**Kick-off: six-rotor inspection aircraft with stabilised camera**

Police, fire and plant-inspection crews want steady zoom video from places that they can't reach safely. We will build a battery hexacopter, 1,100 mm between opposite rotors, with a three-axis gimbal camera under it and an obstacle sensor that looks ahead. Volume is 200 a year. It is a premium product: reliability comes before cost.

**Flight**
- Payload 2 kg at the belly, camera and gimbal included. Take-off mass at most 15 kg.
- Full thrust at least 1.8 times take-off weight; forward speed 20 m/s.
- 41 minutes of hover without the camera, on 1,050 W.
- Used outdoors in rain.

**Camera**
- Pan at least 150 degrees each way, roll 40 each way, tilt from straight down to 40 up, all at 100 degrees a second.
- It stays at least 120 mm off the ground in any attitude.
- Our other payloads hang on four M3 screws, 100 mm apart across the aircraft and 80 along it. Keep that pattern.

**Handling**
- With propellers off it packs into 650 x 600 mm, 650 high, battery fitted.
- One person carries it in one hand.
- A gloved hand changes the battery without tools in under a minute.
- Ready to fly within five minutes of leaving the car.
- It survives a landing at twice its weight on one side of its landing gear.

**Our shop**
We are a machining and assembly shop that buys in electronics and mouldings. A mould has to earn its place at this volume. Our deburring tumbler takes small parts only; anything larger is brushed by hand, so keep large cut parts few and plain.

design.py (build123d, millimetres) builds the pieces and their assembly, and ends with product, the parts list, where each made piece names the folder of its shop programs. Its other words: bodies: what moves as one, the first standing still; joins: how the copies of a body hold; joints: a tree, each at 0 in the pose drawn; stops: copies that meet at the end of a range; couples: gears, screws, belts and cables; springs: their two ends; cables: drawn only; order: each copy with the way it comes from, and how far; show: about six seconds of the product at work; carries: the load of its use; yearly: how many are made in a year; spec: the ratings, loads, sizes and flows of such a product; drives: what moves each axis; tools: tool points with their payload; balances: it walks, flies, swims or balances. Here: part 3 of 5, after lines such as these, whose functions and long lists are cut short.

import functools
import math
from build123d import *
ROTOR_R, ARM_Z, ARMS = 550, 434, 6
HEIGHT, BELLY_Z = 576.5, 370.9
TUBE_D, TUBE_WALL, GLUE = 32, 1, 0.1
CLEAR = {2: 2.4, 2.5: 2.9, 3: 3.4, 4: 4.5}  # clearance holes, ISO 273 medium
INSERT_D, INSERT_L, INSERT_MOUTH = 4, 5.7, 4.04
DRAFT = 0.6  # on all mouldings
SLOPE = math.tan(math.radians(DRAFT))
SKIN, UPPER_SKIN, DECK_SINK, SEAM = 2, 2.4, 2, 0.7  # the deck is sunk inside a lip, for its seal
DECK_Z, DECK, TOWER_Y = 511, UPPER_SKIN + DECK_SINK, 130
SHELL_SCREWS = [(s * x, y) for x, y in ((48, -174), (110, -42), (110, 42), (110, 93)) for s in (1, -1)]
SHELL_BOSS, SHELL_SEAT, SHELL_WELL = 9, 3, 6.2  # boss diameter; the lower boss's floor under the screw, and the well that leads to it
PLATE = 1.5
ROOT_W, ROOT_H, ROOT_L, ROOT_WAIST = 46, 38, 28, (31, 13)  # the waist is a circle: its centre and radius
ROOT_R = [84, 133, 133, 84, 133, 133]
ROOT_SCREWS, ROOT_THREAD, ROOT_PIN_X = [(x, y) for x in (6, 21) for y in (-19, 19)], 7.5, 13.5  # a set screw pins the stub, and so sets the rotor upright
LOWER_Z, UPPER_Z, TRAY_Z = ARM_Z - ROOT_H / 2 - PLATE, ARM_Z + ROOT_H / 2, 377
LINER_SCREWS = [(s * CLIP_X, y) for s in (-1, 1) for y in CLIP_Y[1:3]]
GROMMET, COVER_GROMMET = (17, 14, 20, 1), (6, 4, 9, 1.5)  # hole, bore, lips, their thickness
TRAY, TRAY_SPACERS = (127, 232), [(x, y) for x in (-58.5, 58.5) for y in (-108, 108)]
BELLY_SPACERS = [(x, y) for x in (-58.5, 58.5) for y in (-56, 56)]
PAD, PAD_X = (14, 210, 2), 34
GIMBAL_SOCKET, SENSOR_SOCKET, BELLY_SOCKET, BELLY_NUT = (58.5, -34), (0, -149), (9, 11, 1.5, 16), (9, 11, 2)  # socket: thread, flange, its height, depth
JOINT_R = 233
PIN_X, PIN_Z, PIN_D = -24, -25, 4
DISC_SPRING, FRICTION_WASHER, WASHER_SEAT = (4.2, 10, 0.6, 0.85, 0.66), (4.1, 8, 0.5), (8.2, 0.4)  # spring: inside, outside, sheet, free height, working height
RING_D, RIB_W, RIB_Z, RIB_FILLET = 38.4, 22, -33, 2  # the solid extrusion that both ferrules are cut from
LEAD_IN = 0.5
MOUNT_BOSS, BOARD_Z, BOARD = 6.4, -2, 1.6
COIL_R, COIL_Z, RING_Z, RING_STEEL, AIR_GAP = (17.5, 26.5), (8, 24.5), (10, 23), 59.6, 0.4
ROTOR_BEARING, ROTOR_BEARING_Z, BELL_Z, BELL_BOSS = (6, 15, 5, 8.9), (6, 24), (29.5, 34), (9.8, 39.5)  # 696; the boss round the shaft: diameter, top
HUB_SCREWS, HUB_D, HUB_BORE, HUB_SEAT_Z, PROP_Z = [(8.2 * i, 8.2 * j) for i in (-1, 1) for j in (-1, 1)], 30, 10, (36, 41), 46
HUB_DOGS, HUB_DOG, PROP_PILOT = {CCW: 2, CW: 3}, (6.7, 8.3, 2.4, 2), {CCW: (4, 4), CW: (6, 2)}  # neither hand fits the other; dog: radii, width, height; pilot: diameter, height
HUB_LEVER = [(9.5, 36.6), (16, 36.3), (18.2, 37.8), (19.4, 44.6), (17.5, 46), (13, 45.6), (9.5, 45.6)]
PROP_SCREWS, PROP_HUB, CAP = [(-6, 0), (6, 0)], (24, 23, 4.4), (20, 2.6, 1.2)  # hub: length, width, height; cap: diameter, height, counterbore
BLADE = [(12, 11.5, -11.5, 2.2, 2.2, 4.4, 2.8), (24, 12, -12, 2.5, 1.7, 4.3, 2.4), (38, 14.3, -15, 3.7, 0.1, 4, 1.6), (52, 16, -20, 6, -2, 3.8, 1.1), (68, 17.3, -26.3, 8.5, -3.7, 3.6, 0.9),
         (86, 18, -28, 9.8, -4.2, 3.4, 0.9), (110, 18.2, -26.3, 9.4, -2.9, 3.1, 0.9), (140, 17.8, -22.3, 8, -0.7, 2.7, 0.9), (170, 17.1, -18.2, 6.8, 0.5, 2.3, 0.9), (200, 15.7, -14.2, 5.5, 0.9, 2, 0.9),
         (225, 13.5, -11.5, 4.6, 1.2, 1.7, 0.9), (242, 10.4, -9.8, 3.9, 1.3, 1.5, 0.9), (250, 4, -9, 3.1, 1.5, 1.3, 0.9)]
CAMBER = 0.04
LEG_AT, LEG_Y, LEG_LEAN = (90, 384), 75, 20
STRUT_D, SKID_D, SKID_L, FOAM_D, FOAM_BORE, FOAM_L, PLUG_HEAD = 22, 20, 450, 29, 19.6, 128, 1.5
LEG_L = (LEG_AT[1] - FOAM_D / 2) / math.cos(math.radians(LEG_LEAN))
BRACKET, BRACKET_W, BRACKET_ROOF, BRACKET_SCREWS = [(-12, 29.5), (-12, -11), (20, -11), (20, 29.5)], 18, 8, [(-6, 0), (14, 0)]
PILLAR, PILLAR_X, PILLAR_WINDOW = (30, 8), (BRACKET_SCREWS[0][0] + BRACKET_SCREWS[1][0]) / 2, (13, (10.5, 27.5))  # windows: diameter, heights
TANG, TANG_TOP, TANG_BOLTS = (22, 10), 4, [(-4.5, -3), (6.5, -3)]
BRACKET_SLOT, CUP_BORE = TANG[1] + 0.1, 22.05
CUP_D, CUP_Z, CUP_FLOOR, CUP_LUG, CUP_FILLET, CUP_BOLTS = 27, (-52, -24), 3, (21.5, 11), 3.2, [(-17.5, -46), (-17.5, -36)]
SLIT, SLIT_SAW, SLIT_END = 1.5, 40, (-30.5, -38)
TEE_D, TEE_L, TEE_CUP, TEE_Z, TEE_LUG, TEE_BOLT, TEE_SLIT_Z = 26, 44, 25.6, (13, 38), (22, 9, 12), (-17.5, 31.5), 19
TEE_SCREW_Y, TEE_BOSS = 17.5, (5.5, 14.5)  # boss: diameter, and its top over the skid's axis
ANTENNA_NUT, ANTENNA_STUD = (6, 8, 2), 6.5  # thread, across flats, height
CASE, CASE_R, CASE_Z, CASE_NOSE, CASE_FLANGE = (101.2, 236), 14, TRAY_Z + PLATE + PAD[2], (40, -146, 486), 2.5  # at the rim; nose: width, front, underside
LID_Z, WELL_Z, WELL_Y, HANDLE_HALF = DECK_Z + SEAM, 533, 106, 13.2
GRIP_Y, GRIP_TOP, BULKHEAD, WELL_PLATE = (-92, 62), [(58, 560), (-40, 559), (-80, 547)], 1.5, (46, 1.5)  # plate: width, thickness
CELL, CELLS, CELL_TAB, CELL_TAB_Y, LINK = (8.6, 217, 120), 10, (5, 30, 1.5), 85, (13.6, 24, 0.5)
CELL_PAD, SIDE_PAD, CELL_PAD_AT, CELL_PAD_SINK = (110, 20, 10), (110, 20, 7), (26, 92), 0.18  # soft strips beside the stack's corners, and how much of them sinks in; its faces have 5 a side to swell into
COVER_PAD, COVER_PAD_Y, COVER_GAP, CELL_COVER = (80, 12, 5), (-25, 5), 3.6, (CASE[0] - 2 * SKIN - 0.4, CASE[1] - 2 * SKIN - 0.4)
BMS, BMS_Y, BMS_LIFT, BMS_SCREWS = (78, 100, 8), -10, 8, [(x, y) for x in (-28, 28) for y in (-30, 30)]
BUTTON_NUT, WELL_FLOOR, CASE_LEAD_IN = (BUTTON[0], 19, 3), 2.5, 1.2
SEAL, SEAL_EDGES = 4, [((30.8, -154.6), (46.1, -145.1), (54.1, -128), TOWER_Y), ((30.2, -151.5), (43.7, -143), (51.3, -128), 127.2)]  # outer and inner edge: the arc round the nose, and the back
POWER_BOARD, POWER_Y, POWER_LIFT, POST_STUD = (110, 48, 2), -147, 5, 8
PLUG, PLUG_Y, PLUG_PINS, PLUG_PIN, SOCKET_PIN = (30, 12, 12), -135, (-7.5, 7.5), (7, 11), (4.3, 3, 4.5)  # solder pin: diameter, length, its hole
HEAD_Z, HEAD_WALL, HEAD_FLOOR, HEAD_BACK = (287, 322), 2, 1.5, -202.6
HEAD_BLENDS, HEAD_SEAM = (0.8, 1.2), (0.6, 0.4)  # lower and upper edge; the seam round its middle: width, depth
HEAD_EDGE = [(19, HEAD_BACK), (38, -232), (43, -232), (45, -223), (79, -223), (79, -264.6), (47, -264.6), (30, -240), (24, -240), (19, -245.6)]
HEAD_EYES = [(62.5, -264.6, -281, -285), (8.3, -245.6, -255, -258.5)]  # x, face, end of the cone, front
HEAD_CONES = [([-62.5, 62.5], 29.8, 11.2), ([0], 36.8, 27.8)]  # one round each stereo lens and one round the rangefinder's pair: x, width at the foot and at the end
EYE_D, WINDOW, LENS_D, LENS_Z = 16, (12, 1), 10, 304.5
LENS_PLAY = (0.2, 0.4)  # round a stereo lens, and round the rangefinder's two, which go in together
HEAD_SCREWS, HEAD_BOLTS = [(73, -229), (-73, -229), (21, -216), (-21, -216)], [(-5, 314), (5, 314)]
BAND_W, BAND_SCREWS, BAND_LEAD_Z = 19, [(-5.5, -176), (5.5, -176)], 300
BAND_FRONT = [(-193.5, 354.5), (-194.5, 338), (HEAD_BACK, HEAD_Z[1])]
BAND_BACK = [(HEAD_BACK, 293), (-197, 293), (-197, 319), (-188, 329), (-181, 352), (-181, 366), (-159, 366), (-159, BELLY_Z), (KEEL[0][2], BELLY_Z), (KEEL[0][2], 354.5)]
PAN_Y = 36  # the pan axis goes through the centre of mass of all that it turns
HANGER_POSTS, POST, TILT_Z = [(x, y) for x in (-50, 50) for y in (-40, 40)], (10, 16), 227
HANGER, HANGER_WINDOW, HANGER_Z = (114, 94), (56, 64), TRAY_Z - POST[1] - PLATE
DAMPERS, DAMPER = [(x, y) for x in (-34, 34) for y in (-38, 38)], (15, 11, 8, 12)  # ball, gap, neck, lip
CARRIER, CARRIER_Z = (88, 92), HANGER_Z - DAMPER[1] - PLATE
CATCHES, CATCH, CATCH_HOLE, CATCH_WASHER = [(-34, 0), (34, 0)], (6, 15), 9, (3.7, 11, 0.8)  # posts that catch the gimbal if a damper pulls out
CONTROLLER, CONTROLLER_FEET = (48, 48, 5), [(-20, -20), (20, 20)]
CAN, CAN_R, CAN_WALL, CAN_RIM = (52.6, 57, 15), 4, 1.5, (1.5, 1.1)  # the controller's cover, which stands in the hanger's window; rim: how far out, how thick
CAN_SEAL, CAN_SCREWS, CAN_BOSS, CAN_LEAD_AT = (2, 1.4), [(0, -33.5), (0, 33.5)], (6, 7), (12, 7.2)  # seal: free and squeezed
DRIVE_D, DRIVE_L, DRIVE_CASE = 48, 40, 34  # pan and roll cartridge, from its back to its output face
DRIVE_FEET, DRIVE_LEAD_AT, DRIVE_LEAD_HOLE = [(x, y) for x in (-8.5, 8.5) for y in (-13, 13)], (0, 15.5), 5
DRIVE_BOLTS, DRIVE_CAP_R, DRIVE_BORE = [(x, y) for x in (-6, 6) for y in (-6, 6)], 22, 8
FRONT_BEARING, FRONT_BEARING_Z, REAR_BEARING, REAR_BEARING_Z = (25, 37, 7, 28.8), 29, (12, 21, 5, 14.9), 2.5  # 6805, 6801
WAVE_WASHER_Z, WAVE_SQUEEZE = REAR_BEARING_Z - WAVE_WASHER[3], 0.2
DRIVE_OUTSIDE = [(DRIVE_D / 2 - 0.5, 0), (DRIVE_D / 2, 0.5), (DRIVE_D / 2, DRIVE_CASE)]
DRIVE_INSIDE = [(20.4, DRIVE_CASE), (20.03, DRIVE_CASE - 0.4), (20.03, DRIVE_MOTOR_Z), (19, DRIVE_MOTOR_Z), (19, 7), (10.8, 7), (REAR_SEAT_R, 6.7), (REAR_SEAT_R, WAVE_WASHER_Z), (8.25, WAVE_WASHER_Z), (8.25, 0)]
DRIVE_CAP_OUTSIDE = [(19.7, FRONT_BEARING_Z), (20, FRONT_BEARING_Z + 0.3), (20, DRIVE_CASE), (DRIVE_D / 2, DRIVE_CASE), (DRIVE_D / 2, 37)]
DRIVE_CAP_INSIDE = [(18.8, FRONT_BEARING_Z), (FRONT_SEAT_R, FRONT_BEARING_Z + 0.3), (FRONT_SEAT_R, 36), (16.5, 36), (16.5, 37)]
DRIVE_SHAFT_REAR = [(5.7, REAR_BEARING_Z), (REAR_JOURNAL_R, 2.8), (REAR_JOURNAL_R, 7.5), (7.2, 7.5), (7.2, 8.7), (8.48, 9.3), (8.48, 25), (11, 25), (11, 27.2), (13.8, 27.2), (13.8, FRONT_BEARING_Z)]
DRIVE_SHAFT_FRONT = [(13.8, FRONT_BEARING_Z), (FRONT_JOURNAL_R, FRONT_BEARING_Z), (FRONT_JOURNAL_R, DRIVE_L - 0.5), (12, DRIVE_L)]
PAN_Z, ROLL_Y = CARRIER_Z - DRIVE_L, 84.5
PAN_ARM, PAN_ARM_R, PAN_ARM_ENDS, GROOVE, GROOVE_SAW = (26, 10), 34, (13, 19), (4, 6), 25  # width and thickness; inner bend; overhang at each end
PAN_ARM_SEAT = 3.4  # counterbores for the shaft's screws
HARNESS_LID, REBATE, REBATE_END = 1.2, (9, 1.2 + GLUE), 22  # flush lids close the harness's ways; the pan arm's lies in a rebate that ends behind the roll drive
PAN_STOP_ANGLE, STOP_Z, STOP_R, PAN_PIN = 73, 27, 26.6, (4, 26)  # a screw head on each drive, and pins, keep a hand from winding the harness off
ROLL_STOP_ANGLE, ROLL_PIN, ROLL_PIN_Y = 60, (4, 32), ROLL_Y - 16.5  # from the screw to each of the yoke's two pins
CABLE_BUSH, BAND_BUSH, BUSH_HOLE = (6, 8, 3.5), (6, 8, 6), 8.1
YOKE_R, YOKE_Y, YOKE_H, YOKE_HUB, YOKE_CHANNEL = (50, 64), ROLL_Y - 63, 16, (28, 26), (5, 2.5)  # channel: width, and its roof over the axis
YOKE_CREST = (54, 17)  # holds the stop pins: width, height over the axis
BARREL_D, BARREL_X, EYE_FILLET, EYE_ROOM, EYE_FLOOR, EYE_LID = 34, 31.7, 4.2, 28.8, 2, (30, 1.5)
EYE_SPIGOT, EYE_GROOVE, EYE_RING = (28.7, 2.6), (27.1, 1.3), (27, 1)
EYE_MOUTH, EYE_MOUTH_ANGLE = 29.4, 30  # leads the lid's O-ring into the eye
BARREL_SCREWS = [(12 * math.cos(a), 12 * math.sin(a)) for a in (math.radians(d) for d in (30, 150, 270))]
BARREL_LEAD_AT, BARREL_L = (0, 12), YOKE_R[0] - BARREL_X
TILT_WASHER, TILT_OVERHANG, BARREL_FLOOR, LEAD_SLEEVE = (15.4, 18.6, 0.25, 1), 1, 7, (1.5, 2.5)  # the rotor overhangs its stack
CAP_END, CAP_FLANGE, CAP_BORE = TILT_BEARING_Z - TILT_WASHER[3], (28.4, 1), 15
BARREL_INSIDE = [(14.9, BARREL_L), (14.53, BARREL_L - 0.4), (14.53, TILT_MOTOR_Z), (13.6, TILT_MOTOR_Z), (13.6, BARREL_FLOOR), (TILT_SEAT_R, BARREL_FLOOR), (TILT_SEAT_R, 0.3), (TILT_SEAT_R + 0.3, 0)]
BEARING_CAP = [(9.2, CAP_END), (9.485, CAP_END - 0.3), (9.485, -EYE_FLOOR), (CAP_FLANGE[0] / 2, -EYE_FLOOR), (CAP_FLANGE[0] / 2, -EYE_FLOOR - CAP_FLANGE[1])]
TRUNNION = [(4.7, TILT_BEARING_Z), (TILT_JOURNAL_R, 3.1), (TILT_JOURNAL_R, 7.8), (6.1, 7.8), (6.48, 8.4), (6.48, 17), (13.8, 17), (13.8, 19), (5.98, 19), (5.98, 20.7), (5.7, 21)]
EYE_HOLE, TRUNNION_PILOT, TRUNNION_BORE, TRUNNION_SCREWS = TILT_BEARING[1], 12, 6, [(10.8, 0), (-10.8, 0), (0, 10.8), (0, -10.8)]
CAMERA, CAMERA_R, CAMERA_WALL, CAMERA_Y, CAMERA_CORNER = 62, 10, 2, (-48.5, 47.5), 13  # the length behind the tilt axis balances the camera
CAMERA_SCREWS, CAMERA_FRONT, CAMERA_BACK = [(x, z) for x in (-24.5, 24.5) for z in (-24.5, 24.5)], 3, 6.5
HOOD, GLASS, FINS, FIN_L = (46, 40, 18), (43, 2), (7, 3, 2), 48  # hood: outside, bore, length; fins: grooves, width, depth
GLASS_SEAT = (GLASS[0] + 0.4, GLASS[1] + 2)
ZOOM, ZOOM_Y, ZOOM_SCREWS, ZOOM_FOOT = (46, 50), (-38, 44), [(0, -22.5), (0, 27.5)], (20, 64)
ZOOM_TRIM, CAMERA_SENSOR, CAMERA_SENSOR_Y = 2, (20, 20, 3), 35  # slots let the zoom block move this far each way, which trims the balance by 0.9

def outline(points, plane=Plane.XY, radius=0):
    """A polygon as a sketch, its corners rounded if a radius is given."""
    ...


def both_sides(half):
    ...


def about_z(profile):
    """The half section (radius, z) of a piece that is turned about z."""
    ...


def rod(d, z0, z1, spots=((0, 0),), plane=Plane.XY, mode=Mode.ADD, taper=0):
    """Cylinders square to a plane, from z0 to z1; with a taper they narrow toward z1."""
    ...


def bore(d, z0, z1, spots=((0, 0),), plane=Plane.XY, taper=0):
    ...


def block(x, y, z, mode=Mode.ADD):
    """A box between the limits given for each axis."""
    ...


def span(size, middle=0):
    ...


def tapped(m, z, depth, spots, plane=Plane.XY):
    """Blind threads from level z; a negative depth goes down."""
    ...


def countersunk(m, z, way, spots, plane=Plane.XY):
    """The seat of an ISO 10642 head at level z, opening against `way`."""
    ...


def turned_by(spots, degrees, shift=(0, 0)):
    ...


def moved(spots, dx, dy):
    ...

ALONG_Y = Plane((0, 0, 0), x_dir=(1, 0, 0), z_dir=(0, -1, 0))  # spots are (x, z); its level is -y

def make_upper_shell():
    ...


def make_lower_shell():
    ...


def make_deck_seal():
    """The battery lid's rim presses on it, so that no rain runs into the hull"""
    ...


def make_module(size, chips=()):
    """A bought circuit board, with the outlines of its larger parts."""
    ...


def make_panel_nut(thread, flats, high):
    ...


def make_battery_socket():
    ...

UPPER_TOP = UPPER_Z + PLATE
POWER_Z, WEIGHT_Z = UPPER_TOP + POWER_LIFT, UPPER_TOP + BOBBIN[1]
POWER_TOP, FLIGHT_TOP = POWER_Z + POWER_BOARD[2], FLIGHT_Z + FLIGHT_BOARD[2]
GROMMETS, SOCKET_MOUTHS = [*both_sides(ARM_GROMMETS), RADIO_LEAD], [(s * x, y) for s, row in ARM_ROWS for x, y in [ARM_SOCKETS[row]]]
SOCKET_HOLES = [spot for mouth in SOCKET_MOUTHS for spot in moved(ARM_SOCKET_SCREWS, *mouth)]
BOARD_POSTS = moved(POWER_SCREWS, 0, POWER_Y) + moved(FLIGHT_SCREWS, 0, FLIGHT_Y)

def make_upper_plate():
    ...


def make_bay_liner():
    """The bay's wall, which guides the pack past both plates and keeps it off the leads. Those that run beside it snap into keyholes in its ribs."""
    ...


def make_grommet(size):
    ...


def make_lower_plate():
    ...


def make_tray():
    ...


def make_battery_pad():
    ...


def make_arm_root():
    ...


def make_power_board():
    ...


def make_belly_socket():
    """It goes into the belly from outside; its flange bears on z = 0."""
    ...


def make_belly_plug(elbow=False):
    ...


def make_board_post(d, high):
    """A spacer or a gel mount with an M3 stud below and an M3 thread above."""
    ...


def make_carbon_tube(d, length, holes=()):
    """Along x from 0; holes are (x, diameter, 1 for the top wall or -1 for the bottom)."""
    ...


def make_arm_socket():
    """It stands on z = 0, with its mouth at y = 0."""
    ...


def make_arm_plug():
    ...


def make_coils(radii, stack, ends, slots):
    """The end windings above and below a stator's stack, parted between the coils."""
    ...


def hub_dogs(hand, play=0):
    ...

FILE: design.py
def make_hub_seat(hand):
    with BuildPart() as seat:
        revolve(about_z([(HUB_BORE / 2, BELL_Z[1]), (HUB_D / 2, BELL_Z[1]), (HUB_D / 2, HUB_SEAT_Z[0]), (6.5, HUB_SEAT_Z[0]), (6.5, 38.5), (HUB_DOG[1], 38.5), (HUB_DOG[1], HUB_SEAT_Z[1]), (HUB_BORE / 2, HUB_SEAT_Z[1])]))
        extrude(hub_dogs(hand, 0.1), 38.5 - HUB_SEAT_Z[1], mode=Mode.SUBTRACT)
        bore(CLEAR[3], BELL_Z[1], HUB_SEAT_Z[0], HUB_SCREWS)
    return seat.part


def make_hub_claw(hand):
    """The top of the quick release, with its two squeeze levers."""
    with BuildPart() as claw:
        with BuildSketch(Plane.XY.offset(HUB_SEAT_Z[1])):
            Circle(10.5)
            SlotOverall(42, 9)
            with Locations(HUB_SCREWS):
                Circle(3.2, mode=Mode.SUBTRACT)
        extrude(amount=PROP_Z - HUB_SEAT_Z[1])
        extrude(hub_dogs(hand), -HUB_DOG[3])
        rod(PROP_PILOT[hand][0] - 0.02, PROP_Z, PROP_Z + PROP_PILOT[hand][1])
        rod(4.5, 37.5, HUB_SEAT_Z[1], [(-18, 0), (18, 0)])
        for s in (-1, 1):
            lever = [(s * y, z) for y, z in HUB_LEVER]
            for x in (-4.8, 3.2):
                with BuildSketch(Plane.YZ.offset(x)):
                    add(outline(lever, radius=1))
                    with Locations((s * 14.7, 41.6)):
                        RectangleRounded(5, 5, 1.8, mode=Mode.SUBTRACT)
                extrude(amount=1.6)
            block(span(6.4), (s * 6.8, s * 17), (36.6, 38.5))  # claw under the seat's flange
            block(span(6.4), (s * 9.5, s * 12), (38.5, 45))
        bore(3, PROP_Z, HUB_SEAT_Z[1], PROP_SCREWS)
    return claw.part


def blade_line(station, hand):
    """Points (y, z, half thickness) along a blade section's camber line, from the leading edge."""
    _, lead, trail, z0, z1, thick, land = station
    root = (land - 0.9) / 1.9
    points = []
    for t in (0, 0.06, 0.18, 0.35, 0.55, 0.75, 0.92, 1):
        foil = 2.6 * math.sqrt(t) * (1 - t)
        full = root * (1 - abs(2 * t - 1) ** 6) + (1 - root) * foil
        points.append((hand * (lead + t * (trail - lead)), z0 + t * (z1 - z0) + (1 - root) * CAMBER * (lead - trail) * 4 * t * (1 - t), (land + (thick - land) * full) / 2))
    return points


def blade_section(station, hand):
    x, line = station[0], blade_line(station, hand)
    top, under = ([Vector(x, y, z + s * half) for y, z, half in line] for s in (1, -1))
    steps = [0, 0.08, 0.2, 0.36, 0.55, 0.75, 0.92, 1]
    return Face(Wire([Edge.make_spline(top, parameters=steps), Edge.make_line(top[-1], under[-1]), Edge.make_spline(under, parameters=steps), Edge.make_line(under[0], top[0])]))


def make_propeller(hand):
    """20 x 7.5 inch: 52 N and 1.2 N m at 5600 rpm. Every second rotor turns the other way, so that the torques cancel"""
    root = (0, *BLADE[0][1:])
    with BuildPart() as blade:
        loft([blade_section(station, hand) for station in BLADE])
    with BuildPart() as propeller:
        extrude(blade_section(root, hand), BLADE[0][0], dir=(1, 0, 0), both=True)
        with PolarLocations(0, 2):
            add(blade.part)
        bore(PROP_PILOT[hand][0], -1, PROP_PILOT[hand][1] + 0.5)
        bore(3.2, -1, 10, PROP_SCREWS)
    return propeller.part


CAP_OUTSIDE = [(CAP[0] / 2, 0), (CAP[0] / 2, CAP[1] - 0.6), (CAP[0] / 2 - 0.6, CAP[1])]


def make_propeller_cap():
    with BuildPart() as cap:
        revolve(about_z([(1.5, 0), *CAP_OUTSIDE, (1.5, CAP[1])]))
        bore(3.2, 0, CAP[1], PROP_SCREWS)
        bore(6, CAP[1] - CAP[2], CAP[1], PROP_SCREWS)
    return cap.part


# ---------------------------------------------------------------- Landing gear

BRACKET_BOLTS = turned_by(TANG_BOLTS, LEG_LEAN)


def bracket_side():
    with BuildSketch() as side:
        add(outline(BRACKET))
        fillet(side.vertices().group_by(Axis.Y)[0], 6)
    return side.sketch

def make_leg_bracket():
    top = BRACKET[0][1]
    with BuildPart() as bracket:
        extrude(ALONG_Y * bracket_side(), BRACKET_W / 2, both=True)
        block(span(60), span(BRACKET_SLOT), (-20, top - BRACKET_ROOF), Mode.SUBTRACT)
        bore(4.1, -BRACKET_W, BRACKET_W, BRACKET_BOLTS, ALONG_Y)
        bore(4, top - BRACKET_ROOF, top, BRACKET_SCREWS)
    return bracket.part


def make_leg_pillar():
    """Stands between the centre plates over a leg's bracket, so that both plates take a landing"""
    with BuildPart() as pillar:
        block(span(PILLAR[0]), span(PILLAR[1]), (0, ROOT_H))
        bore(CLEAR[4], 0, ROOT_H, moved(BRACKET_SCREWS, -PILLAR_X, 0))
        bore(PILLAR_WINDOW[0], *span(PILLAR[1]), [(0, z) for z in PILLAR_WINDOW[1]], ALONG_Y)
    return pillar.part


def cup_section():
    with BuildSketch() as section:
        Circle(CUP_D / 2)
        with Locations((-CUP_LUG[0] / 2, 0)):
            RectangleRounded(*CUP_LUG, 1)
        fillet(section.vertices().filter_by(lambda v: abs(abs(v.Y) - CUP_LUG[1] / 2) < 0.01 and v.X > -CUP_D / 2), CUP_FILLET)
    return section.sketch


def make_leg_socket():
    with BuildPart() as socket:
        extrude(Plane.XY.offset(CUP_Z[0]) * cup_section(), CUP_Z[1] - CUP_Z[0])
        with BuildSketch(Plane.XY.offset(CUP_Z[1])):
            RectangleRounded(*TANG, 1)
        extrude(amount=TANG_TOP - CUP_Z[1])
        bore(CUP_BORE, CUP_Z[0], CUP_Z[1] - CUP_FLOOR)
        bore(CUP_BORE + 2 * LEAD_IN, CUP_Z[0], CUP_Z[0] + 1, taper=45)
        with BuildSketch(ALONG_Y), Locations((SLIT_END[0], SLIT_END[1] - 20)):  # sawn slit of the pinch clamp
            SlotCenterToCenter(40, SLIT_SAW, rotation=90)
        extrude(amount=SLIT / 2, both=True, mode=Mode.SUBTRACT)
        bore(4.1, -TANG[1], TANG[1], TANG_BOLTS, ALONG_Y)
        bore(3.2, -CUP_D, CUP_D, CUP_BOLTS, ALONG_Y)
    return socket.part


def tee_cores():
    """What the mould's three slides leave free: both halves of the skid's bore, and the strut's with its slit."""
    cores = []
    for s in (-1, 1):
        with BuildPart() as core:
            rod(SKID_D + GLUE, 0, s * TEE_L, plane=ALONG_Y, taper=-DRAFT)
        cores.append(core.part)
    with BuildPart() as core:
        rod(STRUT_D - 0.9, 0, TEE_Z[1] + 20, taper=-DRAFT)
        bore(TEE_D, *span(TEE_L), plane=ALONG_Y)
        extrude(outline([(-SLIT / 2, TEE_SLIT_Z), (SLIT / 2, TEE_SLIT_Z), (SLIT / 2 + 0.4, TEE_Z[1] + 20), (-SLIT / 2 - 0.4, TEE_Z[1] + 20)], Plane.YZ), -TEE_LUG[0] - 2)
    return [*cores, core.part]


TEE_SCREWS = [(0, -TEE_SCREW_Y), (0, TEE_SCREW_Y)]


def make_skid_tee(drilled=True):
    reach, wide, high = TEE_LUG
    with BuildPart() as tee:
        rod(TEE_D, *span(TEE_L), plane=ALONG_Y)
        rod(TEE_CUP, 0, TEE_Z[1])
        rod(TEE_BOSS[0], 0, TEE_BOSS[1], TEE_SCREWS)
        with BuildSketch(Plane.YZ.offset(-reach)), Locations((0, TEE_Z[1] - high / 2 - 0.6)):
            RectangleRounded(wide, high, 1.5)
        extrude(amount=reach - 8, taper=-DRAFT)
        for core in tee_cores():
            add(core, mode=Mode.SUBTRACT)
        if drilled:
            bore(CUP_BORE, *TEE_Z)
            bore(3.2, -TEE_D, TEE_D, [TEE_BOLT], ALONG_Y)
            bore(1.8, 0, TEE_D, TEE_SCREWS)
    return tee.part


STRUT_L = LEG_L + CUP_Z[1] - CUP_FLOOR - TEE_Z[0]
SKID_TUBE_L = SKID_L - 2 * PLUG_HEAD


def make_skid_tube():
    return make_carbon_tube(SKID_D, SKID_TUBE_L, [(SKID_TUBE_L / 2 + j * LEG_Y + s * TEE_SCREW_Y, 2.3, 1) for j in (-1, 1) for s in (-1, 1)])


def make_skid_foam():
    return make_ring(FOAM_BORE, FOAM_D, FOAM_L)


def make_skid_plug():
    with BuildPart() as plug:
        rod(SKID_D, 0, PLUG_HEAD)
        rod(SKID_D - 2 * TUBE_WALL, PLUG_HEAD, 12)
        bore(SKID_D - 5, PLUG_HEAD + 1, 12)
    return plug.part


# ---------------------------------------------------------------- Obstacle sensor

def head_plan(wall=0):
    with BuildSketch() as plan:
        add(outline(both_sides(HEAD_EDGE)))
        if wall:
            offset(amount=-wall, kind=Kind.INTERSECTION)
        else:
            fillet(plan.vertices(), 2)
    return plan.sketch


def make_sensor_housing():
    (low, high), plan = HEAD_Z, head_plan()
    with BuildPart() as housing:
        extrude(Plane.XY.offset(low) * plan, high - low)
        for edge, radius in zip((0, -1), HEAD_BLENDS):
            fillet(housing.edges().group_by(Axis.Z)[edge], radius)
        with BuildSketch(Plane.XY.offset(LENS_Z)):
            add(plan)
            offset(plan, -HEAD_SEAM[1], mode=Mode.SUBTRACT)
        extrude(amount=HEAD_SEAM[0] / 2, both=True, mode=Mode.SUBTRACT)
        for (x, face, cone, front), (middles, foot, end) in zip(HEAD_EYES, HEAD_CONES):
            for middle in middles:
                with BuildSketch(ALONG_Y.offset(-face)), Locations((middle, LENS_Z - 0.3)):
                    Rectangle(foot, high - low - 2)
                with BuildSketch(ALONG_Y.offset(-cone)), Locations((middle, LENS_Z)):
                    Rectangle(end, EYE_D * 0.7)
                loft(ruled=True)
            rod(EYE_D, -face - 1, -front, [(-x, LENS_Z), (x, LENS_Z)], ALONG_Y)
        extrude(Plane.XY.offset(low) * head_plan(HEAD_WALL), high - low - HEAD_WALL, mode=Mode.SUBTRACT)
        rod(6, low + HEAD_FLOOR, high - 1, HEAD_SCREWS)
        block(span(BAND_W), (HEAD_BACK - 1, HEAD_BACK - 8), (HEAD_BOLTS[0][1] - 5, high - 1))
        bore(1.8, low, low + 10, HEAD_SCREWS)
        bore(INSERT_D, -HEAD_BACK, -HEAD_BACK + 8, HEAD_BOLTS, ALONG_Y)
        bore(5, -HEAD_BACK, -HEAD_BACK + HEAD_WALL, [(0, BAND_LEAD_Z)], ALONG_Y)
        for (x, face, _, front), play in zip(HEAD_EYES, LENS_PLAY):
            bore(LENS_D + play, -face - HEAD_WALL, -front, [(-x, LENS_Z), (x, LENS_Z)], ALONG_Y)
            bore(WINDOW[0] + 0.3, -front - WINDOW[1] - 1, -front, [(-x, LENS_Z), (x, LENS_Z)], ALONG_Y)
    return housing.part


def make_sensor_floor():
    with BuildPart() as floor:
        extrude(head_plan(HEAD_WALL + 0.3), HEAD_FLOOR)
        bore(2.4, 0, HEAD_FLOOR, HEAD_SCREWS)
    return floor.part


def band_side():
    inner = [BAND_BACK[2], BAND_BACK[5], BAND_BACK[-1]]
    with BuildSketch() as side:
        with BuildLine():
            ThreePointArc(*BAND_FRONT)
            Polyline(BAND_FRONT[-1], *BAND_BACK, BAND_FRONT[0])
        make_face()
        fillet(side.vertices().filter_by(lambda v: any(math.dist((v.X, v.Y), p) < 0.01 for p in inner)), 2.1)
    return side.sketch


def make_sensor_band():
    with BuildPart() as band:
        extrude(Plane.YZ * band_side(), BAND_W / 2, both=True)
        bore(CLEAR[3], BAND_BACK[5][1], BELLY_Z, BAND_SCREWS)
        bore(CLEAR[3], -BAND_BACK[1][0], -HEAD_BACK, HEAD_BOLTS, ALONG_Y)
        bore(BUSH_HOLE, -BAND_BACK[1][0], -HEAD_BACK, [(0, BAND_LEAD_Z)], ALONG_Y)
    return band.part


def make_sensor(size, lenses, reach):
    """A bought optical module: a box behind y = 0, with lens barrels in front of it."""
    with BuildPart() as sensor:
        block(span(size[0]), (0, size[1]), span(size[2]))
        rod(LENS_D, 0, reach, [(x, 0) for x in lenses], ALONG_Y)
    return sensor.part


# ---------------------------------------------------------------- Gimbal

def make_hanger_plate():
    with BuildPart() as plate:
        with BuildSketch():
            RectangleRounded(*HANGER, 7)
            RectangleRounded(*HANGER_WINDOW, 8, mode=Mode.SUBTRACT)
        extrude(amount=PLATE)
        bore(CLEAR[3], 0, PLATE, HANGER_POSTS + CATCHES)
        bore(DAMPER[2], 0, PLATE, DAMPERS)
    return plate.part


def make_carrier_plate():
    with BuildPart() as plate:
        with BuildSketch():
            RectangleRounded(*CARRIER, 9)
        extrude(amount=PLATE)
        bore(DAMPER[2], 0, PLATE, DAMPERS)
        bore(CLEAR[3], 0, PLATE, turned_by(DRIVE_FEET, PAN_TURN) + CONTROLLER_FEET)
        bore(BUSH_HOLE, 0, PLATE, CARRIER_BUSHES)
        bore(CATCH_HOLE, 0, PLATE, CATCHES)
        bore(CLEAR[2], 0, PLATE, CAN_SCREWS)
    return plate.part


def make_damper():
    ball, gap, neck, lip = DAMPER
    with BuildPart() as damper:
        with BuildSketch(Plane.XZ):
            with BuildLine():
                Polyline((lip / 2, 0), (neck / 2, 0), (neck / 2, -PLATE), (lip / 2, -PLATE), (lip / 2 - 1, -PLATE - 1.5), (2.5, -PLATE - 1.5), (2.5, gap + PLATE + 1.5),
                         (lip / 2 - 1, gap + PLATE + 1.5), (lip / 2, gap + PLATE), (neck / 2, gap + PLATE), (neck / 2, gap), (lip / 2, gap))
                ThreePointArc((lip / 2, gap), (ball / 2, gap / 2), (lip / 2, 0))
            make_face()
        revolve(axis=Axis.Z)
    return damper.part


def make_gimbal_controller():
    lift = CONTROLLER[2]
    with BuildPart() as controller:
        with Locations((0, 0, lift)):
            add(make_module(CONTROLLER, [(0, 0, 12, 12), (-16, 10, 6, 6), (-16, 0, 6, 6), (-16, -10, 6, 6), (20, -10, 8, 12)]))
        rod(6, 0, lift, CONTROLLER_FEET)
        bore(3, 0, lift, CONTROLLER_FEET)
    return controller.part


def can_plan(wider):
    with BuildSketch() as plan:
        RectangleRounded(CAN[0] + 2 * wider, CAN[1] + 2 * wider, CAN_R + wider)
    return plan.sketch


def make_controller_cover():
    """It shuts the controller and the two ways into the pan drive off from rain and grit. Its bosses stand on the carrier, at z = 0, and so set the seal's squeeze."""
    rim, (boss, boss_top) = Plane.XY.offset(CAN_SEAL[1]), CAN_BOSS
    outside, foot, room = can_plan(0), can_plan(CAN_RIM[0]), can_plan(-CAN_WALL)
    with BuildPart() as cover:
        extrude(rim * outside, CAN[2] - CAN_SEAL[1])
        fillet(cover.edges().group_by(Axis.Z)[-1], CAN_WALL)
        extrude(rim * foot, CAN_RIM[1])
        block(span(boss - 1), [y for _, y in CAN_SCREWS], (CAN_SEAL[1], boss_top))
        rod(boss, 0, boss_top, CAN_SCREWS)
        extrude(room, CAN[2] - CAN_WALL, mode=Mode.SUBTRACT)
        bore(1.8, 0, boss_top - 1, CAN_SCREWS)
        bore(COVER_GROMMET[0], 0, CAN[1], [CAN_LEAD_AT], ALONG_Y)
    return cover.part


def make_cover_seal():
    outside, inside = can_plan(CAN_RIM[0]), can_plan(-CAN_WALL)
    with BuildPart() as seal:
        extrude(outside, CAN_SEAL[0])
        extrude(inside, CAN_SEAL[0], mode=Mode.SUBTRACT)
    return seal.part


DRIVE_CAP_SCREWS = turned_by([(DRIVE_CAP_R, 0), (0, DRIVE_CAP_R), (-DRIVE_CAP_R, 0), (0, -DRIVE_CAP_R)], 45)
DRIVE_CAP_THREAD, DRIVE_BOLT_THREAD = 6, 7
STOP_SEAT, PAN_TURN = Plane.YZ.rotated((0, 0, 90)), PAN_STOP_ANGLE + 90  # the pan drive is mounted with its screw opposite the pin
CARRIER_BUSHES = [(0, 0), *turned_by([DRIVE_LEAD_AT], PAN_TURN)]
PAN_PIN_AT, ROLL_PINS_AT = turned_by([(STOP_R, 0)], PAN_STOP_ANGLE), both_sides(turned_by([(0, STOP_R)], -ROLL_STOP_ANGLE))


def make_drive_housing():
    with BuildPart() as housing:
        revolve(about_z(DRIVE_OUTSIDE + DRIVE_INSIDE))
        bore(3, 0, DRIVE_INSIDE[4][1], DRIVE_FEET)
        bore(DRIVE_LEAD_HOLE, 0, DRIVE_INSIDE[4][1], [DRIVE_LEAD_AT])
        tapped(2, DRIVE_CASE, -DRIVE_CAP_THREAD, DRIVE_CAP_SCREWS)
        bore(2.5, 0, DRIVE_D, [(0, STOP_Z)], STOP_SEAT)
    return housing.part


def make_drive_cap():
    with BuildPart() as cap:
        revolve(about_z(DRIVE_CAP_OUTSIDE + DRIVE_CAP_INSIDE[::-1]))
        bore(2.2, DRIVE_CASE, DRIVE_L, DRIVE_CAP_SCREWS)
    return cap.part


def make_drive_shaft():
    with BuildPart() as shaft:
        revolve(about_z([(DRIVE_BORE / 2, REAR_BEARING_Z), *DRIVE_SHAFT_REAR, *DRIVE_SHAFT_FRONT[1:], (DRIVE_BORE / 2, DRIVE_L)]))
        tapped(3, DRIVE_L, -DRIVE_BOLT_THREAD, DRIVE_BOLTS)
    return shaft.part


def make_torque_stack(motor):
    outside, stack, _, inside, _ = motor
    with BuildPart() as stator:
        with BuildSketch():
            Circle(outside / 2)
            Circle(inside / 2, mode=Mode.SUBTRACT)
            with PolarLocations(inside / 2, 12, 15):  # slot mouths
                Rectangle(2.4, 1.2, mode=Mode.SUBTRACT)
        extrude(amount=stack)
    return stator.part


def make_torque_coils(motor):
    outside, stack, end, inside, _ = motor
    return make_coils((inside / 2 + 1.3, outside / 2 - 1.5), (0, stack), (-end, stack + end), 12)


def make_torque_rotor(motor, overhang=2):
    _, stack, _, inside, shaft = motor
    with BuildPart() as rotor:
        with BuildSketch(Plane.XY.offset(-overhang)):
            Circle(inside / 2 - AIR_GAP)
            Circle(shaft / 2, mode=Mode.SUBTRACT)
            with PolarLocations(inside / 2 - AIR_GAP, 14):  # between the magnets
                Rectangle(2.6, 0.5, mode=Mode.SUBTRACT)
        extrude(amount=stack + 2 * overhang)
    return rotor.part


def make_encoder_reader(inside, outside, notch=0):
    with BuildPart() as reader:
        rod(outside, 0, BOARD)
        bore(inside, 0, BOARD)
        if notch:  # the motor's leads pass
            block(span(3), (notch, outside), (0, BOARD), Mode.SUBTRACT)
    return reader.part


ROLL_BACK = ROLL_Y + DRIVE_L
PAN_DROP, PAN_REACH = PAN_Z - TILT_Z, ROLL_BACK - PAN_Y


def pan_arm_line(depth, start, end):
    """The pan arm's inner face, or a line `depth` behind it, as (y, z) about the pan shaft's end; it runs from y = start to `end` above the roll axis."""
    r, thick = PAN_ARM_R, PAN_ARM[1]
    centre = Vector(PAN_REACH - r, -thick - r)
    bend = [centre + Vector(0, r + depth), centre + Vector(1, 1) * ((r + depth) / math.sqrt(2)), centre + Vector(r + depth, 0)]
    return [Edge.make_line((start, depth - thick), bend[0]), Edge.make_three_point_arc(*bend), Edge.make_line(bend[2], (PAN_REACH + depth, end - PAN_DROP))]


# The cable's groove and its lid's rebate: each one's width, and where the centre of its cutter runs
GROOVES = [(GROOVE[0], (GROOVE[1] - GROOVE_SAW / 2, 2, 2)), (REBATE[0], (REBATE[1] - GROOVE_SAW / 2, -PAN_ARM_ENDS[0] - 1, REBATE_END - 1))]


def pan_arm_side(thick=PAN_ARM[1], end=-PAN_ARM_ENDS[1]):
    inner, outer = (pan_arm_line(depth, -PAN_ARM_ENDS[0], end) for depth in (0, thick))
    with BuildSketch() as side:
        make_face([*inner, *outer, Edge.make_line(inner[0] @ 0, outer[0] @ 0), Edge.make_line(inner[-1] @ 1, outer[-1] @ 1)])
    return side.sketch


def make_pan_arm():
    wide, thick = PAN_ARM
    with BuildPart() as arm:
        extrude(Plane.YZ * pan_arm_side(), wide / 2, both=True)
        for width, course in GROOVES:
            with BuildSketch(Plane.YZ):
                line = Wire(pan_arm_line(*course))
                trace(line, GROOVE_SAW)
                with Locations(line @ 0, line @ 1):
                    Circle(GROOVE_SAW / 2)
            extrude(amount=width / 2, both=True, mode=Mode.SUBTRACT)
        bore(BUSH_HOLE, -thick, 0)
        bore(PAN_PIN[0] - 0.02, -thick, 0, PAN_PIN_AT)
        bore(CLEAR[3], -thick, 0, DRIVE_BOLTS)
        bore(6, -thick, PAN_ARM_SEAT - thick, DRIVE_BOLTS)
        bore(CLEAR[3], -PAN_REACH, -PAN_REACH - thick, moved(DRIVE_FEET, 0, -PAN_DROP), ALONG_Y)
    return arm.part


def make_groove_lid():
    """Closes the pan arm's groove; it is notched for the shaft's screws."""
    with BuildPart() as lid:
        extrude(Plane.YZ * pan_arm_side(HARNESS_LID, REBATE_END), REBATE[0] / 2 - GLUE, both=True)
        bore(6.2, -PAN_ARM[1], 0, DRIVE_BOLTS)
    return lid.part


def yoke_band(inner, outer, front):
    """A U between two radii, open to the front."""
    with BuildSketch() as band:
        with Locations((0, YOKE_Y)):
            Circle(outer)
            Rectangle(2 * outer, outer, align=(Align.CENTER, Align.MAX), mode=Mode.SUBTRACT)
            Rectangle(2 * outer, YOKE_Y - front, align=(Align.CENTER, Align.MAX))
            Circle(inner, mode=Mode.SUBTRACT)
            Rectangle(2 * inner, 2 * outer, align=(Align.CENTER, Align.MAX), mode=Mode.SUBTRACT)
    return band.sketch


YOKE_SEAT, CHANNEL_END = ROLL_Y - 3.3, 9


def yoke_channel(gap=0):
    middle, wide = sum(YOKE_R) / 2, YOKE_CHANNEL[0] - 2 * gap
    with BuildSketch() as channel:
        add(yoke_band(middle - wide / 2, middle + wide / 2, CHANNEL_END))
        with Locations((-middle, CHANNEL_END), (middle, CHANNEL_END)):
            Circle(wide / 2)
    return channel.sketch


def eye_outline():
    """One of the yoke's eyes from the side, with the start of its arm."""
    with BuildSketch() as eye:
        Circle(BARREL_D / 2)
        Rectangle(YOKE_Y, YOKE_H, align=(Align.MIN, Align.CENTER))
        fillet(eye.vertices().filter_by(lambda v: 1 < v.X < YOKE_Y - 1), EYE_FILLET)
    return eye.sketch


def make_yoke():
    (hub_x, hub_z), (crest_x, crest_z) = (size / 2 for size in YOKE_HUB), (YOKE_CREST[0] / 2, YOKE_CREST[1])
    with BuildPart() as hub:
        extrude(yoke_band(*YOKE_R, 0), crest_z, both=True)
        extrude(outline(both_sides([(hub_x, -hub_z), (hub_x, 0), (crest_x, 0), (crest_x, crest_z)]), ALONG_Y), -100, mode=Mode.INTERSECT)
    with BuildPart() as yoke:
        extrude(yoke_band(*YOKE_R, 0), YOKE_H / 2, both=True)
        add(hub.part)
        block(span(100), (ROLL_Y, 100), span(50), Mode.SUBTRACT)
        for s in (-1, 1):
            extrude(Plane.YZ.offset(s * YOKE_R[0]) * eye_outline(), s * (YOKE_R[1] - YOKE_R[0]))
            bore(EYE_ROOM, s * (YOKE_R[0] + EYE_FLOOR), s * YOKE_R[1], plane=Plane.YZ)
            bore(EYE_LID[0], s * (YOKE_R[1] - EYE_LID[1]), s * YOKE_R[1], plane=Plane.YZ)
            bore(EYE_MOUTH, s * (YOKE_R[1] - EYE_LID[1]), s * (YOKE_R[1] - EYE_LID[1] - 1), plane=Plane.YZ, taper=EYE_MOUTH_ANGLE)
        bore(EYE_HOLE, *span(130), plane=Plane.YZ)
        bore(2.2, *span(2 * YOKE_R[0] + 2 * EYE_FLOOR), [(y, x) for x, y in BARREL_SCREWS], Plane.YZ)
        bore(LEAD_SLEEVE[1], *span(2 * YOKE_R[0] + 2 * EYE_FLOOR), [BARREL_LEAD_AT[::-1]], Plane.YZ)
        extrude(Plane.XY.offset(YOKE_CHANNEL[1]) * yoke_channel(), -30, mode=Mode.SUBTRACT)
        bore(BUSH_HOLE, -ROLL_Y, -YOKE_R[0], plane=ALONG_Y)
        bore(CLEAR[3], -ROLL_Y, -YOKE_R[0], DRIVE_BOLTS, ALONG_Y)
        bore(6, -YOKE_SEAT, -YOKE_R[0], DRIVE_BOLTS, ALONG_Y)
        bore(ROLL_PIN[0] - 0.02, -ROLL_Y, -YOKE_R[0], ROLL_PINS_AT, ALONG_Y)
    return yoke.part


def make_channel_lid():
    """Closes the yoke's channel, flush with arms, hub and eyes. Three legs reach the channel's roof, and the middle one shuts the hub's front hole."""
    (hub_x, hub_z), band_z, thick, (wide, roof) = (size / 2 for size in YOKE_HUB), YOKE_H / 2, HARNESS_LID, YOKE_CHANNEL
    (inner, outer), plan, eye = span(wide, sum(YOKE_R) / 2), yoke_channel(GLUE), eye_outline()
    with BuildSketch(Plane.YZ) as skin:
        add(eye)
        offset(eye, -thick, mode=Mode.SUBTRACT)
        with Locations((0, thick - band_z)):
            Rectangle(2 * YOKE_Y, BARREL_D, align=(Align.CENTER, Align.MIN), mode=Mode.SUBTRACT)
    with BuildPart() as lid:
        step = both_sides([(hub_x, -hub_z), (hub_x, -band_z), (outer, -band_z), (outer, thick - band_z), (hub_x - thick, thick - band_z), (hub_x - thick, thick - hub_z)])
        extrude(outline(step, ALONG_Y.offset(-YOKE_Y)), ROLL_Y - YOKE_Y, dir=(0, 1, 0))
        extrude(skin.sketch, outer, both=True)
        block(span(BUSH_HOLE + 1), (YOKE_Y, YOKE_Y + inner + 1), (-hub_z, roof))
        block(span(2 * (inner + thick)), (YOKE_Y, YOKE_Y + 4), (-band_z, roof))
        extrude(plan, BARREL_D, both=True, mode=Mode.INTERSECT)
    return lid.part


EYE_LID_OUTSIDE = [(EYE_SPIGOT[0] / 2 - 0.3, -EYE_SPIGOT[1]), (EYE_SPIGOT[0] / 2, 0.3 - EYE_SPIGOT[1]), (EYE_SPIGOT[0] / 2, 0), (EYE_LID[0] / 2 - 0.05, 0), (EYE_LID[0] / 2 - 0.05, EYE_LID[1])]
EYE_RING_Z = 0.2 - EYE_SPIGOT[1] / 2


def make_eye_lid():
    """Its O-ring holds it; a hook through the cable channel pushes it out."""
    near, far = span(EYE_GROOVE[1], EYE_RING_Z)
    with BuildPart() as lid:
        revolve(about_z([(0, -EYE_SPIGOT[1]), *EYE_LID_OUTSIDE, (0, EYE_LID[1])]))
        revolve(about_z([(EYE_GROOVE[0] / 2, near), (EYE_LID[0] / 2, near), (EYE_LID[0] / 2, far), (EYE_GROOVE[0] / 2, far)]), mode=Mode.SUBTRACT)
    return lid.part


BARREL_OUTSIDE = [(BARREL_D / 2 - LEAD_IN, 0), (BARREL_D / 2, LEAD_IN), (BARREL_D / 2, BARREL_L)]


def make_tilt_barrel():
    with BuildPart() as barrel:
        revolve(about_z(BARREL_OUTSIDE + BARREL_INSIDE))
        bore(2, 0, BARREL_FLOOR, BARREL_SCREWS)
        bore(LEAD_SLEEVE[1], 0, BARREL_FLOOR, [BARREL_LEAD_AT])
    return barrel.part


CAP_BACK = BEARING_CAP[-1][1]


def make_bearing_cap():
    """Its spigot lines the barrel up with the yoke's eye, and is the shoulder behind the bearing's outer ring."""
    with BuildPart() as cap:
        revolve(about_z([(CAP_BORE / 2, CAP_END), *BEARING_CAP, (CAP_BORE / 2, CAP_BACK)]))
        bore(2.2, CAP_BACK, -EYE_FLOOR, BARREL_SCREWS)
        bore(LEAD_SLEEVE[1], CAP_BACK, -EYE_FLOOR, [BARREL_LEAD_AT])
    return cap.part


def make_trunnion():
    with BuildPart() as trunnion:
        revolve(about_z([(TRUNNION_BORE / 2, TRUNNION[0][1]), *TRUNNION, (TRUNNION_BORE / 2, TRUNNION[-1][1])]))
        bore(2.2, TRUNNION[6][1], TRUNNION[7][1], TRUNNION_SCREWS)
        countersunk(2, TRUNNION[6][1], 1, TRUNNION_SCREWS)
    return trunnion.part


def octagon(wide, high, corner):
    return both_sides([(wide / 2 - corner, -high / 2), (wide / 2, corner - high / 2), (wide / 2, high / 2 - corner), (wide / 2 - corner, high / 2)])


CAMERA_THREAD = 7


def camera_section():
    room = CAMERA - 2 * CAMERA_WALL
    with BuildSketch() as section:
        RectangleRounded(CAMERA, CAMERA, CAMERA_R)
        add(outline(octagon(room, room, CAMERA_CORNER), radius=7), mode=Mode.SUBTRACT)
    return section.sketch


def make_camera_body():
    front, back = CAMERA_Y
    with BuildPart() as body:
        extrude(ALONG_Y.offset(-back) * camera_section(), back - front)
        tapped(2.5, -front, -CAMERA_THREAD, CAMERA_SCREWS, ALONG_Y)
        tapped(2.5, -back, CAMERA_THREAD, CAMERA_SCREWS, ALONG_Y)
        bore(TRUNNION_PILOT, *span(CAMERA), plane=Plane.YZ)
        bore(2, *span(CAMERA), TRUNNION_SCREWS, Plane.YZ)
        with BuildSketch(), Locations(ZOOM_SCREWS):
            SlotCenterToCenter(2 * ZOOM_TRIM, CLEAR[3], rotation=90)
        extrude(amount=-CAMERA, mode=Mode.SUBTRACT)
    return body.part


def make_camera_front():
    outside, inside, length = HOOD
    top = CAMERA_FRONT + length
    with BuildPart() as front:
        with BuildSketch():
            RectangleRounded(CAMERA, CAMERA, CAMERA_R)
        extrude(amount=CAMERA_FRONT)
        rod(outside, CAMERA_FRONT, top)
        bore(inside, 0, top)
        bore(GLASS_SEAT[0], top - GLASS_SEAT[1], top)
        bore(CLEAR[2.5], 0, CAMERA_FRONT, CAMERA_SCREWS)
        countersunk(2.5, CAMERA_FRONT, -1, CAMERA_SCREWS)
    return front.part


def make_camera_back():
    count, wide, deep = FINS
    with BuildPart() as back:
        with BuildSketch():
            RectangleRounded(CAMERA, CAMERA, CAMERA_R)
        extrude(amount=CAMERA_BACK)
        with BuildSketch(Plane.XY.offset(CAMERA_BACK)), GridLocations(2 * wide, 1, count, 1):  # cooling grooves
            SlotOverall(FIN_L, wide, rotation=90)
        extrude(amount=-deep, mode=Mode.SUBTRACT)
        bore(CLEAR[2.5], 0, CAMERA_BACK, CAMERA_SCREWS)
        countersunk(2.5, CAMERA_BACK, -1, CAMERA_SCREWS)
    return back.part


def make_zoom_block():
    floor = CAMERA_WALL - CAMERA / 2
    with BuildPart() as zoom:
        extrude(outline(octagon(*ZOOM, 8), ALONG_Y.offset(-ZOOM_Y[1])), ZOOM_Y[1] - ZOOM_Y[0])
        rod(HOOD[1] - 3, -ZOOM_Y[0], -ZOOM_Y[0] + 20, plane=ALONG_Y)
        block(span(ZOOM_FOOT[0]), span(ZOOM_FOOT[1], sum(y for _, y in ZOOM_SCREWS) / 2), (floor, 0))
        bore(3, floor, floor + 6, ZOOM_SCREWS)
    return zoom.part


# ---------------------------------------------------------------- Standard parts

HEADS = {"ISO7380": {2.5: (4.7, 1.4), 3: (5.7, 1.65), 4: (7.6, 2.2)}, "ISO4762": {2: (3.8, 2), 2.5: (4.5, 2.5), 3: (5.5, 3), 4: (7, 4)}, "TAPPING": {2.2: (4.2, 1.8), 2.9: (5.5, 2.4)}}


@functools.cache
def make_screw(name):
    """A standard screw by its name; its head bears on z = 0."""
    kind, size = name.split()
    m, length = map(float, size.lstrip("M").split("x"))
    tip = [(0, -length), (0.1 * m, -length), (m / 2, 0.8 * m - length)] if kind == "TAPPING" else [(0, -length), (0.38 * m, -length), (m / 2, 0.12 * m - length)]
    if kind in HEADS:
        d, high = HEADS[kind][m]
        crown = {"ISO4762": [(d / 2, 0.9 * high), (0.46 * d, high)], "ISO7380": [(d / 2, 0.15 * high), (0.44 * d, 0.5 * high), (0.22 * d, high)], "TAPPING": [(d / 2, 0.55 * high), (0.33 * d, high)]}[kind]
        head = [(m / 2, 0), (d / 2, 0), *crown]
    else:
        high, head = 0, [(m / 2, -0.62 * m), (1.12 * m, 0)] if kind == "ISO10642" else [(m / 2, 0)]
    with BuildPart() as screw:
        revolve(about_z([*tip, *head, (0, high)]))
        with BuildSketch(Plane.XY.offset(high)):
            RegularPolygon(m * (0.42 if kind == "ISO4762" else 0.28 if kind == "ISO4026" else 0.34), 6)
        extrude(amount=-0.4 * m, mode=Mode.SUBTRACT)
    return screw.part


def make_lock_nut(m):
    flats, high = {3: (5.5, 4), 4: (7, 5)}[m]
    with BuildPart() as nut:
        with BuildSketch():
            RegularPolygon(flats / 2, 6, major_radius=False)
        extrude(amount=0.6 * high)
        rod(0.94 * flats, 0.6 * high, high, taper=12)
        bore(m, 0, high)
    return nut.part


def make_ring(inside, outside, high):
    with BuildPart() as ring:
        rod(outside, 0, high)
        if inside:
            bore(inside, 0, high)
    return ring.part


def make_inner_ring(bearing):
    return make_ring(bearing[0], bearing[3], bearing[2])


def make_outer_ring(bearing):
    return make_ring(bearing[3] + 0.08, bearing[1], bearing[2])


def make_dowel(d, length):
    with BuildPart() as dowel:
        rod(d, 0, length)
        chamfer(dowel.edges().filter_by(GeomType.CIRCLE), d / 10)
    return dowel.part


def make_e_clip(groove, outside, thick):
    with BuildPart() as clip:
        rod(outside, 0, thick)
        bore(groove, 0, thick)
        extrude(outline([(0, -0.41 * groove), (1.2 * groove, -0.7 * groove), (1.2 * groove, 0.7 * groove), (0, 0.41 * groove)]), thick, mode=Mode.SUBTRACT)
    return clip.part


def make_wave_washer(size):
    """Three waves; the bearing's outer ring presses them down to the working height."""
    inside, outside, sheet, high = size
    wave, turns = (high + WAVE_SQUEEZE - sheet) / 2, [math.radians(10 * i) for i in range(36)]
    rims = [Edge.make_spline([(d / 2 * math.cos(a), d / 2 * math.sin(a), wave + wave * math.cos(3 * a)) for a in turns], periodic=True) for d in (inside, outside)]
    with BuildPart() as washer:
        extrude(Face.make_surface_from_curves(*rims), sheet, dir=(0, 0, 1))
    return washer.part

def make_disc_spring():
    """At its free height; the nut presses it down to the working height."""
    inside, outside, sheet, free, _ = DISC_SPRING
    with BuildPart() as spring:
        revolve(about_z([(outside / 2, 0), (outside / 2, sheet), (inside / 2, free), (inside / 2, free - sheet)]))
    return spring.part


def make_o_ring(inside, cord):
    with BuildPart() as ring:
        Torus((inside + cord) / 2, cord / 2)
    return ring.part


# ---------------------------------------------------------------- Where the pieces stand

HERE, UP, DOWN = [Location()], Location(), Rot(180, 0, 0)
TO_X, TO_REAR, TO_NOSE = Rot(0, 90, 0), Rot(-90, 0, 0), Rot(90, 0, 0)  # each turns a piece's +z that way
ACROSS_TUBE = Plane.YZ.location
ARM = [Pos(0, 0, ARM_Z) * Rot(0, 0, 360 * k / ARMS) for k in range(ARMS)]
ROOT = [arm * Pos(r, 0, 0) for arm, r in zip(ARM, ROOT_R)]
JOINT = [arm * Pos(JOINT_R, 0, 0) for arm in ARM]
POD = [arm * Pos(ROTOR_R, 0, 0) for arm in ARM]
HUB = [pod * Rot(0, 0, 90) for pod in POD]
SIDE_ARMS, CORNER_ARMS = (0, 3), (1, 2, 4, 5)
SIDES = [Rot(0, 0, 0), Rot(0, 0, 180)]
HIP = [side * Pos(LEG_AT[0], j * LEG_Y, LEG_AT[1]) for side in SIDES for j in (-1, 1)]
LEG = [hip * Rot(0, -LEG_LEAN, 0) for hip in HIP]
TEE = [leg * Pos(0, 0, -LEG_L) for leg in LEG]
SKID = [side * Pos(LEG_AT[0], 0, LEG_AT[1]) * Rot(0, -LEG_LEAN, 0) * Pos(0, 0, -LEG_L) for side in SIDES]
SKID_ENDS = [skid * Pos(0, j * SKID_L / 2, 0) * (TO_REAR if j < 0 else TO_NOSE) for skid in SKID for j in (-1, 1)]
OUTWARD = [-1, 1, -1, 1]  # the end of the skid that each leg is nearer to, in the leg's own frame
PAN = Pos(0, PAN_Y, 0)
DRIVE = [PAN * Pos(0, 0, CARRIER_Z) * Rot(0, 180, 0), Pos(0, ROLL_BACK, TILT_Z) * TO_NOSE]  # pan, roll
DRIVE_CASES = [DRIVE[0] * Rot(0, 0, -PAN_TURN), DRIVE[1]]
EYE = Pos(0, 0, TILT_Z)
BARREL = [Plane((s * YOKE_R[0], 0, TILT_Z), x_dir=(0, 0, s), z_dir=(-s, 0, 0)).location for s in (1, -1)]  # encoder side, motor side
CAMERA_ENDS = [EYE * Pos(0, CAMERA_Y[0], 0) * TO_NOSE, EYE * Pos(0, CAMERA_Y[1], 0) * TO_REAR]
CELL_X, CELL_TOP = [(i - (CELLS - 1) / 2) * CELL[0] for i in range(CELLS)], CASE_Z + SKIN + CELL[2]
COVER_Z = CELL_TOP + COVER_GAP
CELL_PADS, SIDE_PADS = ([side * turn * Pos(half - CELL_PAD_SINK * pad[2], s * along, CELL_TOP - CELL[2] / 2) * TO_X for side in SIDES for s in (-1, 1)]
                        for pad, turn, half, along in ((CELL_PAD, Rot(0, 0, 90), CELL[1] / 2, CELL_PAD_AT[0]), (SIDE_PAD, UP, CELLS * CELL[0] / 2, CELL_PAD_AT[1])))
HINGE = [joint * Pos(PIN_X, -RIB_W / 2, PIN_Z) * TO_REAR for joint in JOINT]
CARRIER_TOP = PAN * Pos(0, 0, CARRIER_Z + PLATE)
BELLY_SOCKETS = [Pos(*spot, BELLY_Z) for spot in (GIMBAL_SOCKET, SENSOR_SOCKET)]
BMS_Z, BMS_POSTS = COVER_Z + PLATE + BMS_LIFT, moved(BMS_SCREWS, 0, BMS_Y)
CATCH_Z = HANGER_Z - CATCH[1]
EYE_LIDS = [barrel * Pos(0, 0, YOKE_R[0] - YOKE_R[1] + EYE_LID[1]) * DOWN for barrel in BARREL]
WELL_PLATE_Z = WELL_Z - WELL_FLOOR - WELL_PLATE[1]
EYES = [(s * x, face + HEAD_WALL, front) for x, face, _, front in HEAD_EYES for s in (1, -1)]
PROCESSOR, PROCESSOR_Y, COMPASS, COMPASS_AT = (28, 20, 5), -217, (12, 12, 3), (58, -238)  # this second compass lies far from the pack's and the arms' currents


def at(frames, z=0, spots=((0, 0),), turn=UP):
    return [frame * Pos(x, y, z) * turn for frame in frames for x, y in spots]


def across(frames, spots, half, near):
    """Places on a cheek of each leg's clamp: the near one for screws, the far one for nuts."""
    return [frame * Pos(x, near * way * half, z) * (TO_REAR if near * way > 0 else TO_NOSE) for frame, way in zip(frames, OUTWARD) for x, z in spots]


def copies(piece, places):
    return [piece.moved(place) for place in places]


TEE_CHEEK = TEE_LUG[1] / 2 + (TEE_LUG[0] + TEE_BOLT[0] + 2) * SLOPE
UNDER_ESC = BOARD_Z - BOARD
ANTENNA_NUT_Z = -math.sqrt((TUBE_D / 2 - TUBE_WALL) ** 2 - (ANTENNA_NUT[1] / 2) ** 2)

if __name__ == "__main__":
    m3, insert = make_screw("ISO7380 M3x8"), make_ring(3, INSERT_D, -INSERT_L)
    assembly = Compound(children=[
        *copies(make_lower_plate(), at(HERE, LOWER_Z)),  # Lower plate
        *copies(make_upper_plate(), at(HERE, UPPER_Z)),  # Upper plate
        *copies(make_grommet(GROMMET), at(HERE, UPPER_Z, GROMMETS)),  # Grommet
        *copies(make_bay_liner(), HERE),  # Bay liner
        *copies(make_screw("TAPPING 2.2x6.5"), at(HERE, UPPER_Z, LINER_SCREWS, DOWN)),  # Liner screw
        *copies(make_arm_socket(), at(HERE, UPPER_TOP, SOCKET_MOUTHS)),  # Arm socket
        *copies(make_screw("ISO7380 M2.5x5"), at(HERE, UPPER_Z, SOCKET_HOLES, DOWN)),  # Socket screw
        *copies(make_arm_plug(), at(HERE, UPPER_TOP, SOCKET_MOUTHS)),  # Arm plug
        *copies(make_tray(), at(HERE, TRAY_Z)),  # Battery tray
        *copies(make_battery_pad(), at(HERE, TRAY_Z + PLATE, [(-PAD_X, 0), (PAD_X, 0)])),  # Battery pad
        *copies(make_ring(3, 6, LOWER_Z - TRAY_Z - PLATE), at(HERE, TRAY_Z + PLATE, TRAY_SPACERS + BELLY_SPACERS)),  # Tray spacer
        *copies(m3, at(HERE, LOWER_Z + PLATE, TRAY_SPACERS + BELLY_SPACERS)),  # Spacer screw
        *copies(m3, at(HERE, TRAY_Z, TRAY_SPACERS, DOWN)),  # Tray screw
        *copies(make_arm_root(), ROOT),  # Arm root
        *copies(make_screw("ISO4026 M3x4"), at(ROOT, ROOT_H / 2, [(ROOT_PIN_X, 0)])),  # Root pin screw
        *copies(m3, at(ROOT, -ROOT_H / 2 - PLATE, ROOT_SCREWS, DOWN)),  # Lower root screw
        *copies(m3, at(ROOT, ROOT_H / 2 + PLATE, ROOT_SCREWS)),  # Upper root screw
        *copies(make_upper_shell(), HERE),  # Upper shell
        *copies(make_lower_shell(), HERE),  # Lower shell
        *copies(insert, at(HERE, ARM_Z, SHELL_SCREWS, DOWN)),  # Shell insert
        *copies(make_screw("ISO4762 M3x8"), at(HERE, ARM_Z - SHELL_SEAT, SHELL_SCREWS, DOWN)),  # Shell screw
        *copies(make_screw("ISO7380 M3x12"), at(HERE, BELLY_Z, BELLY_SPACERS, DOWN)),  # Belly screw
        *copies(make_deck_seal(), at(HERE, (DECK_Z - DECK_SINK + LID_Z - SEAL) / 2)),  # Deck seal
        *copies(make_belly_socket(), BELLY_SOCKETS),  # Belly socket
        *copies(make_panel_nut(*BELLY_NUT), at(BELLY_SOCKETS, SKIN)),  # Belly nut
        *copies(make_belly_plug(elbow=True), at(BELLY_SOCKETS[:1], -BELLY_SOCKET[2])),  # Gimbal plug
        *copies(make_belly_plug(), at(BELLY_SOCKETS[1:], -BELLY_SOCKET[2])),  # Sensor plug

        *copies(make_power_board(), [Pos(0, POWER_Y, POWER_Z)]),  # Power board
        *copies(make_battery_socket(), [Pos(0, PLUG_Y, POWER_TOP)]),  # Battery socket
        *copies(make_board_post(6, POWER_LIFT), at(HERE, UPPER_TOP, BOARD_POSTS[:4])),  # Board spacer
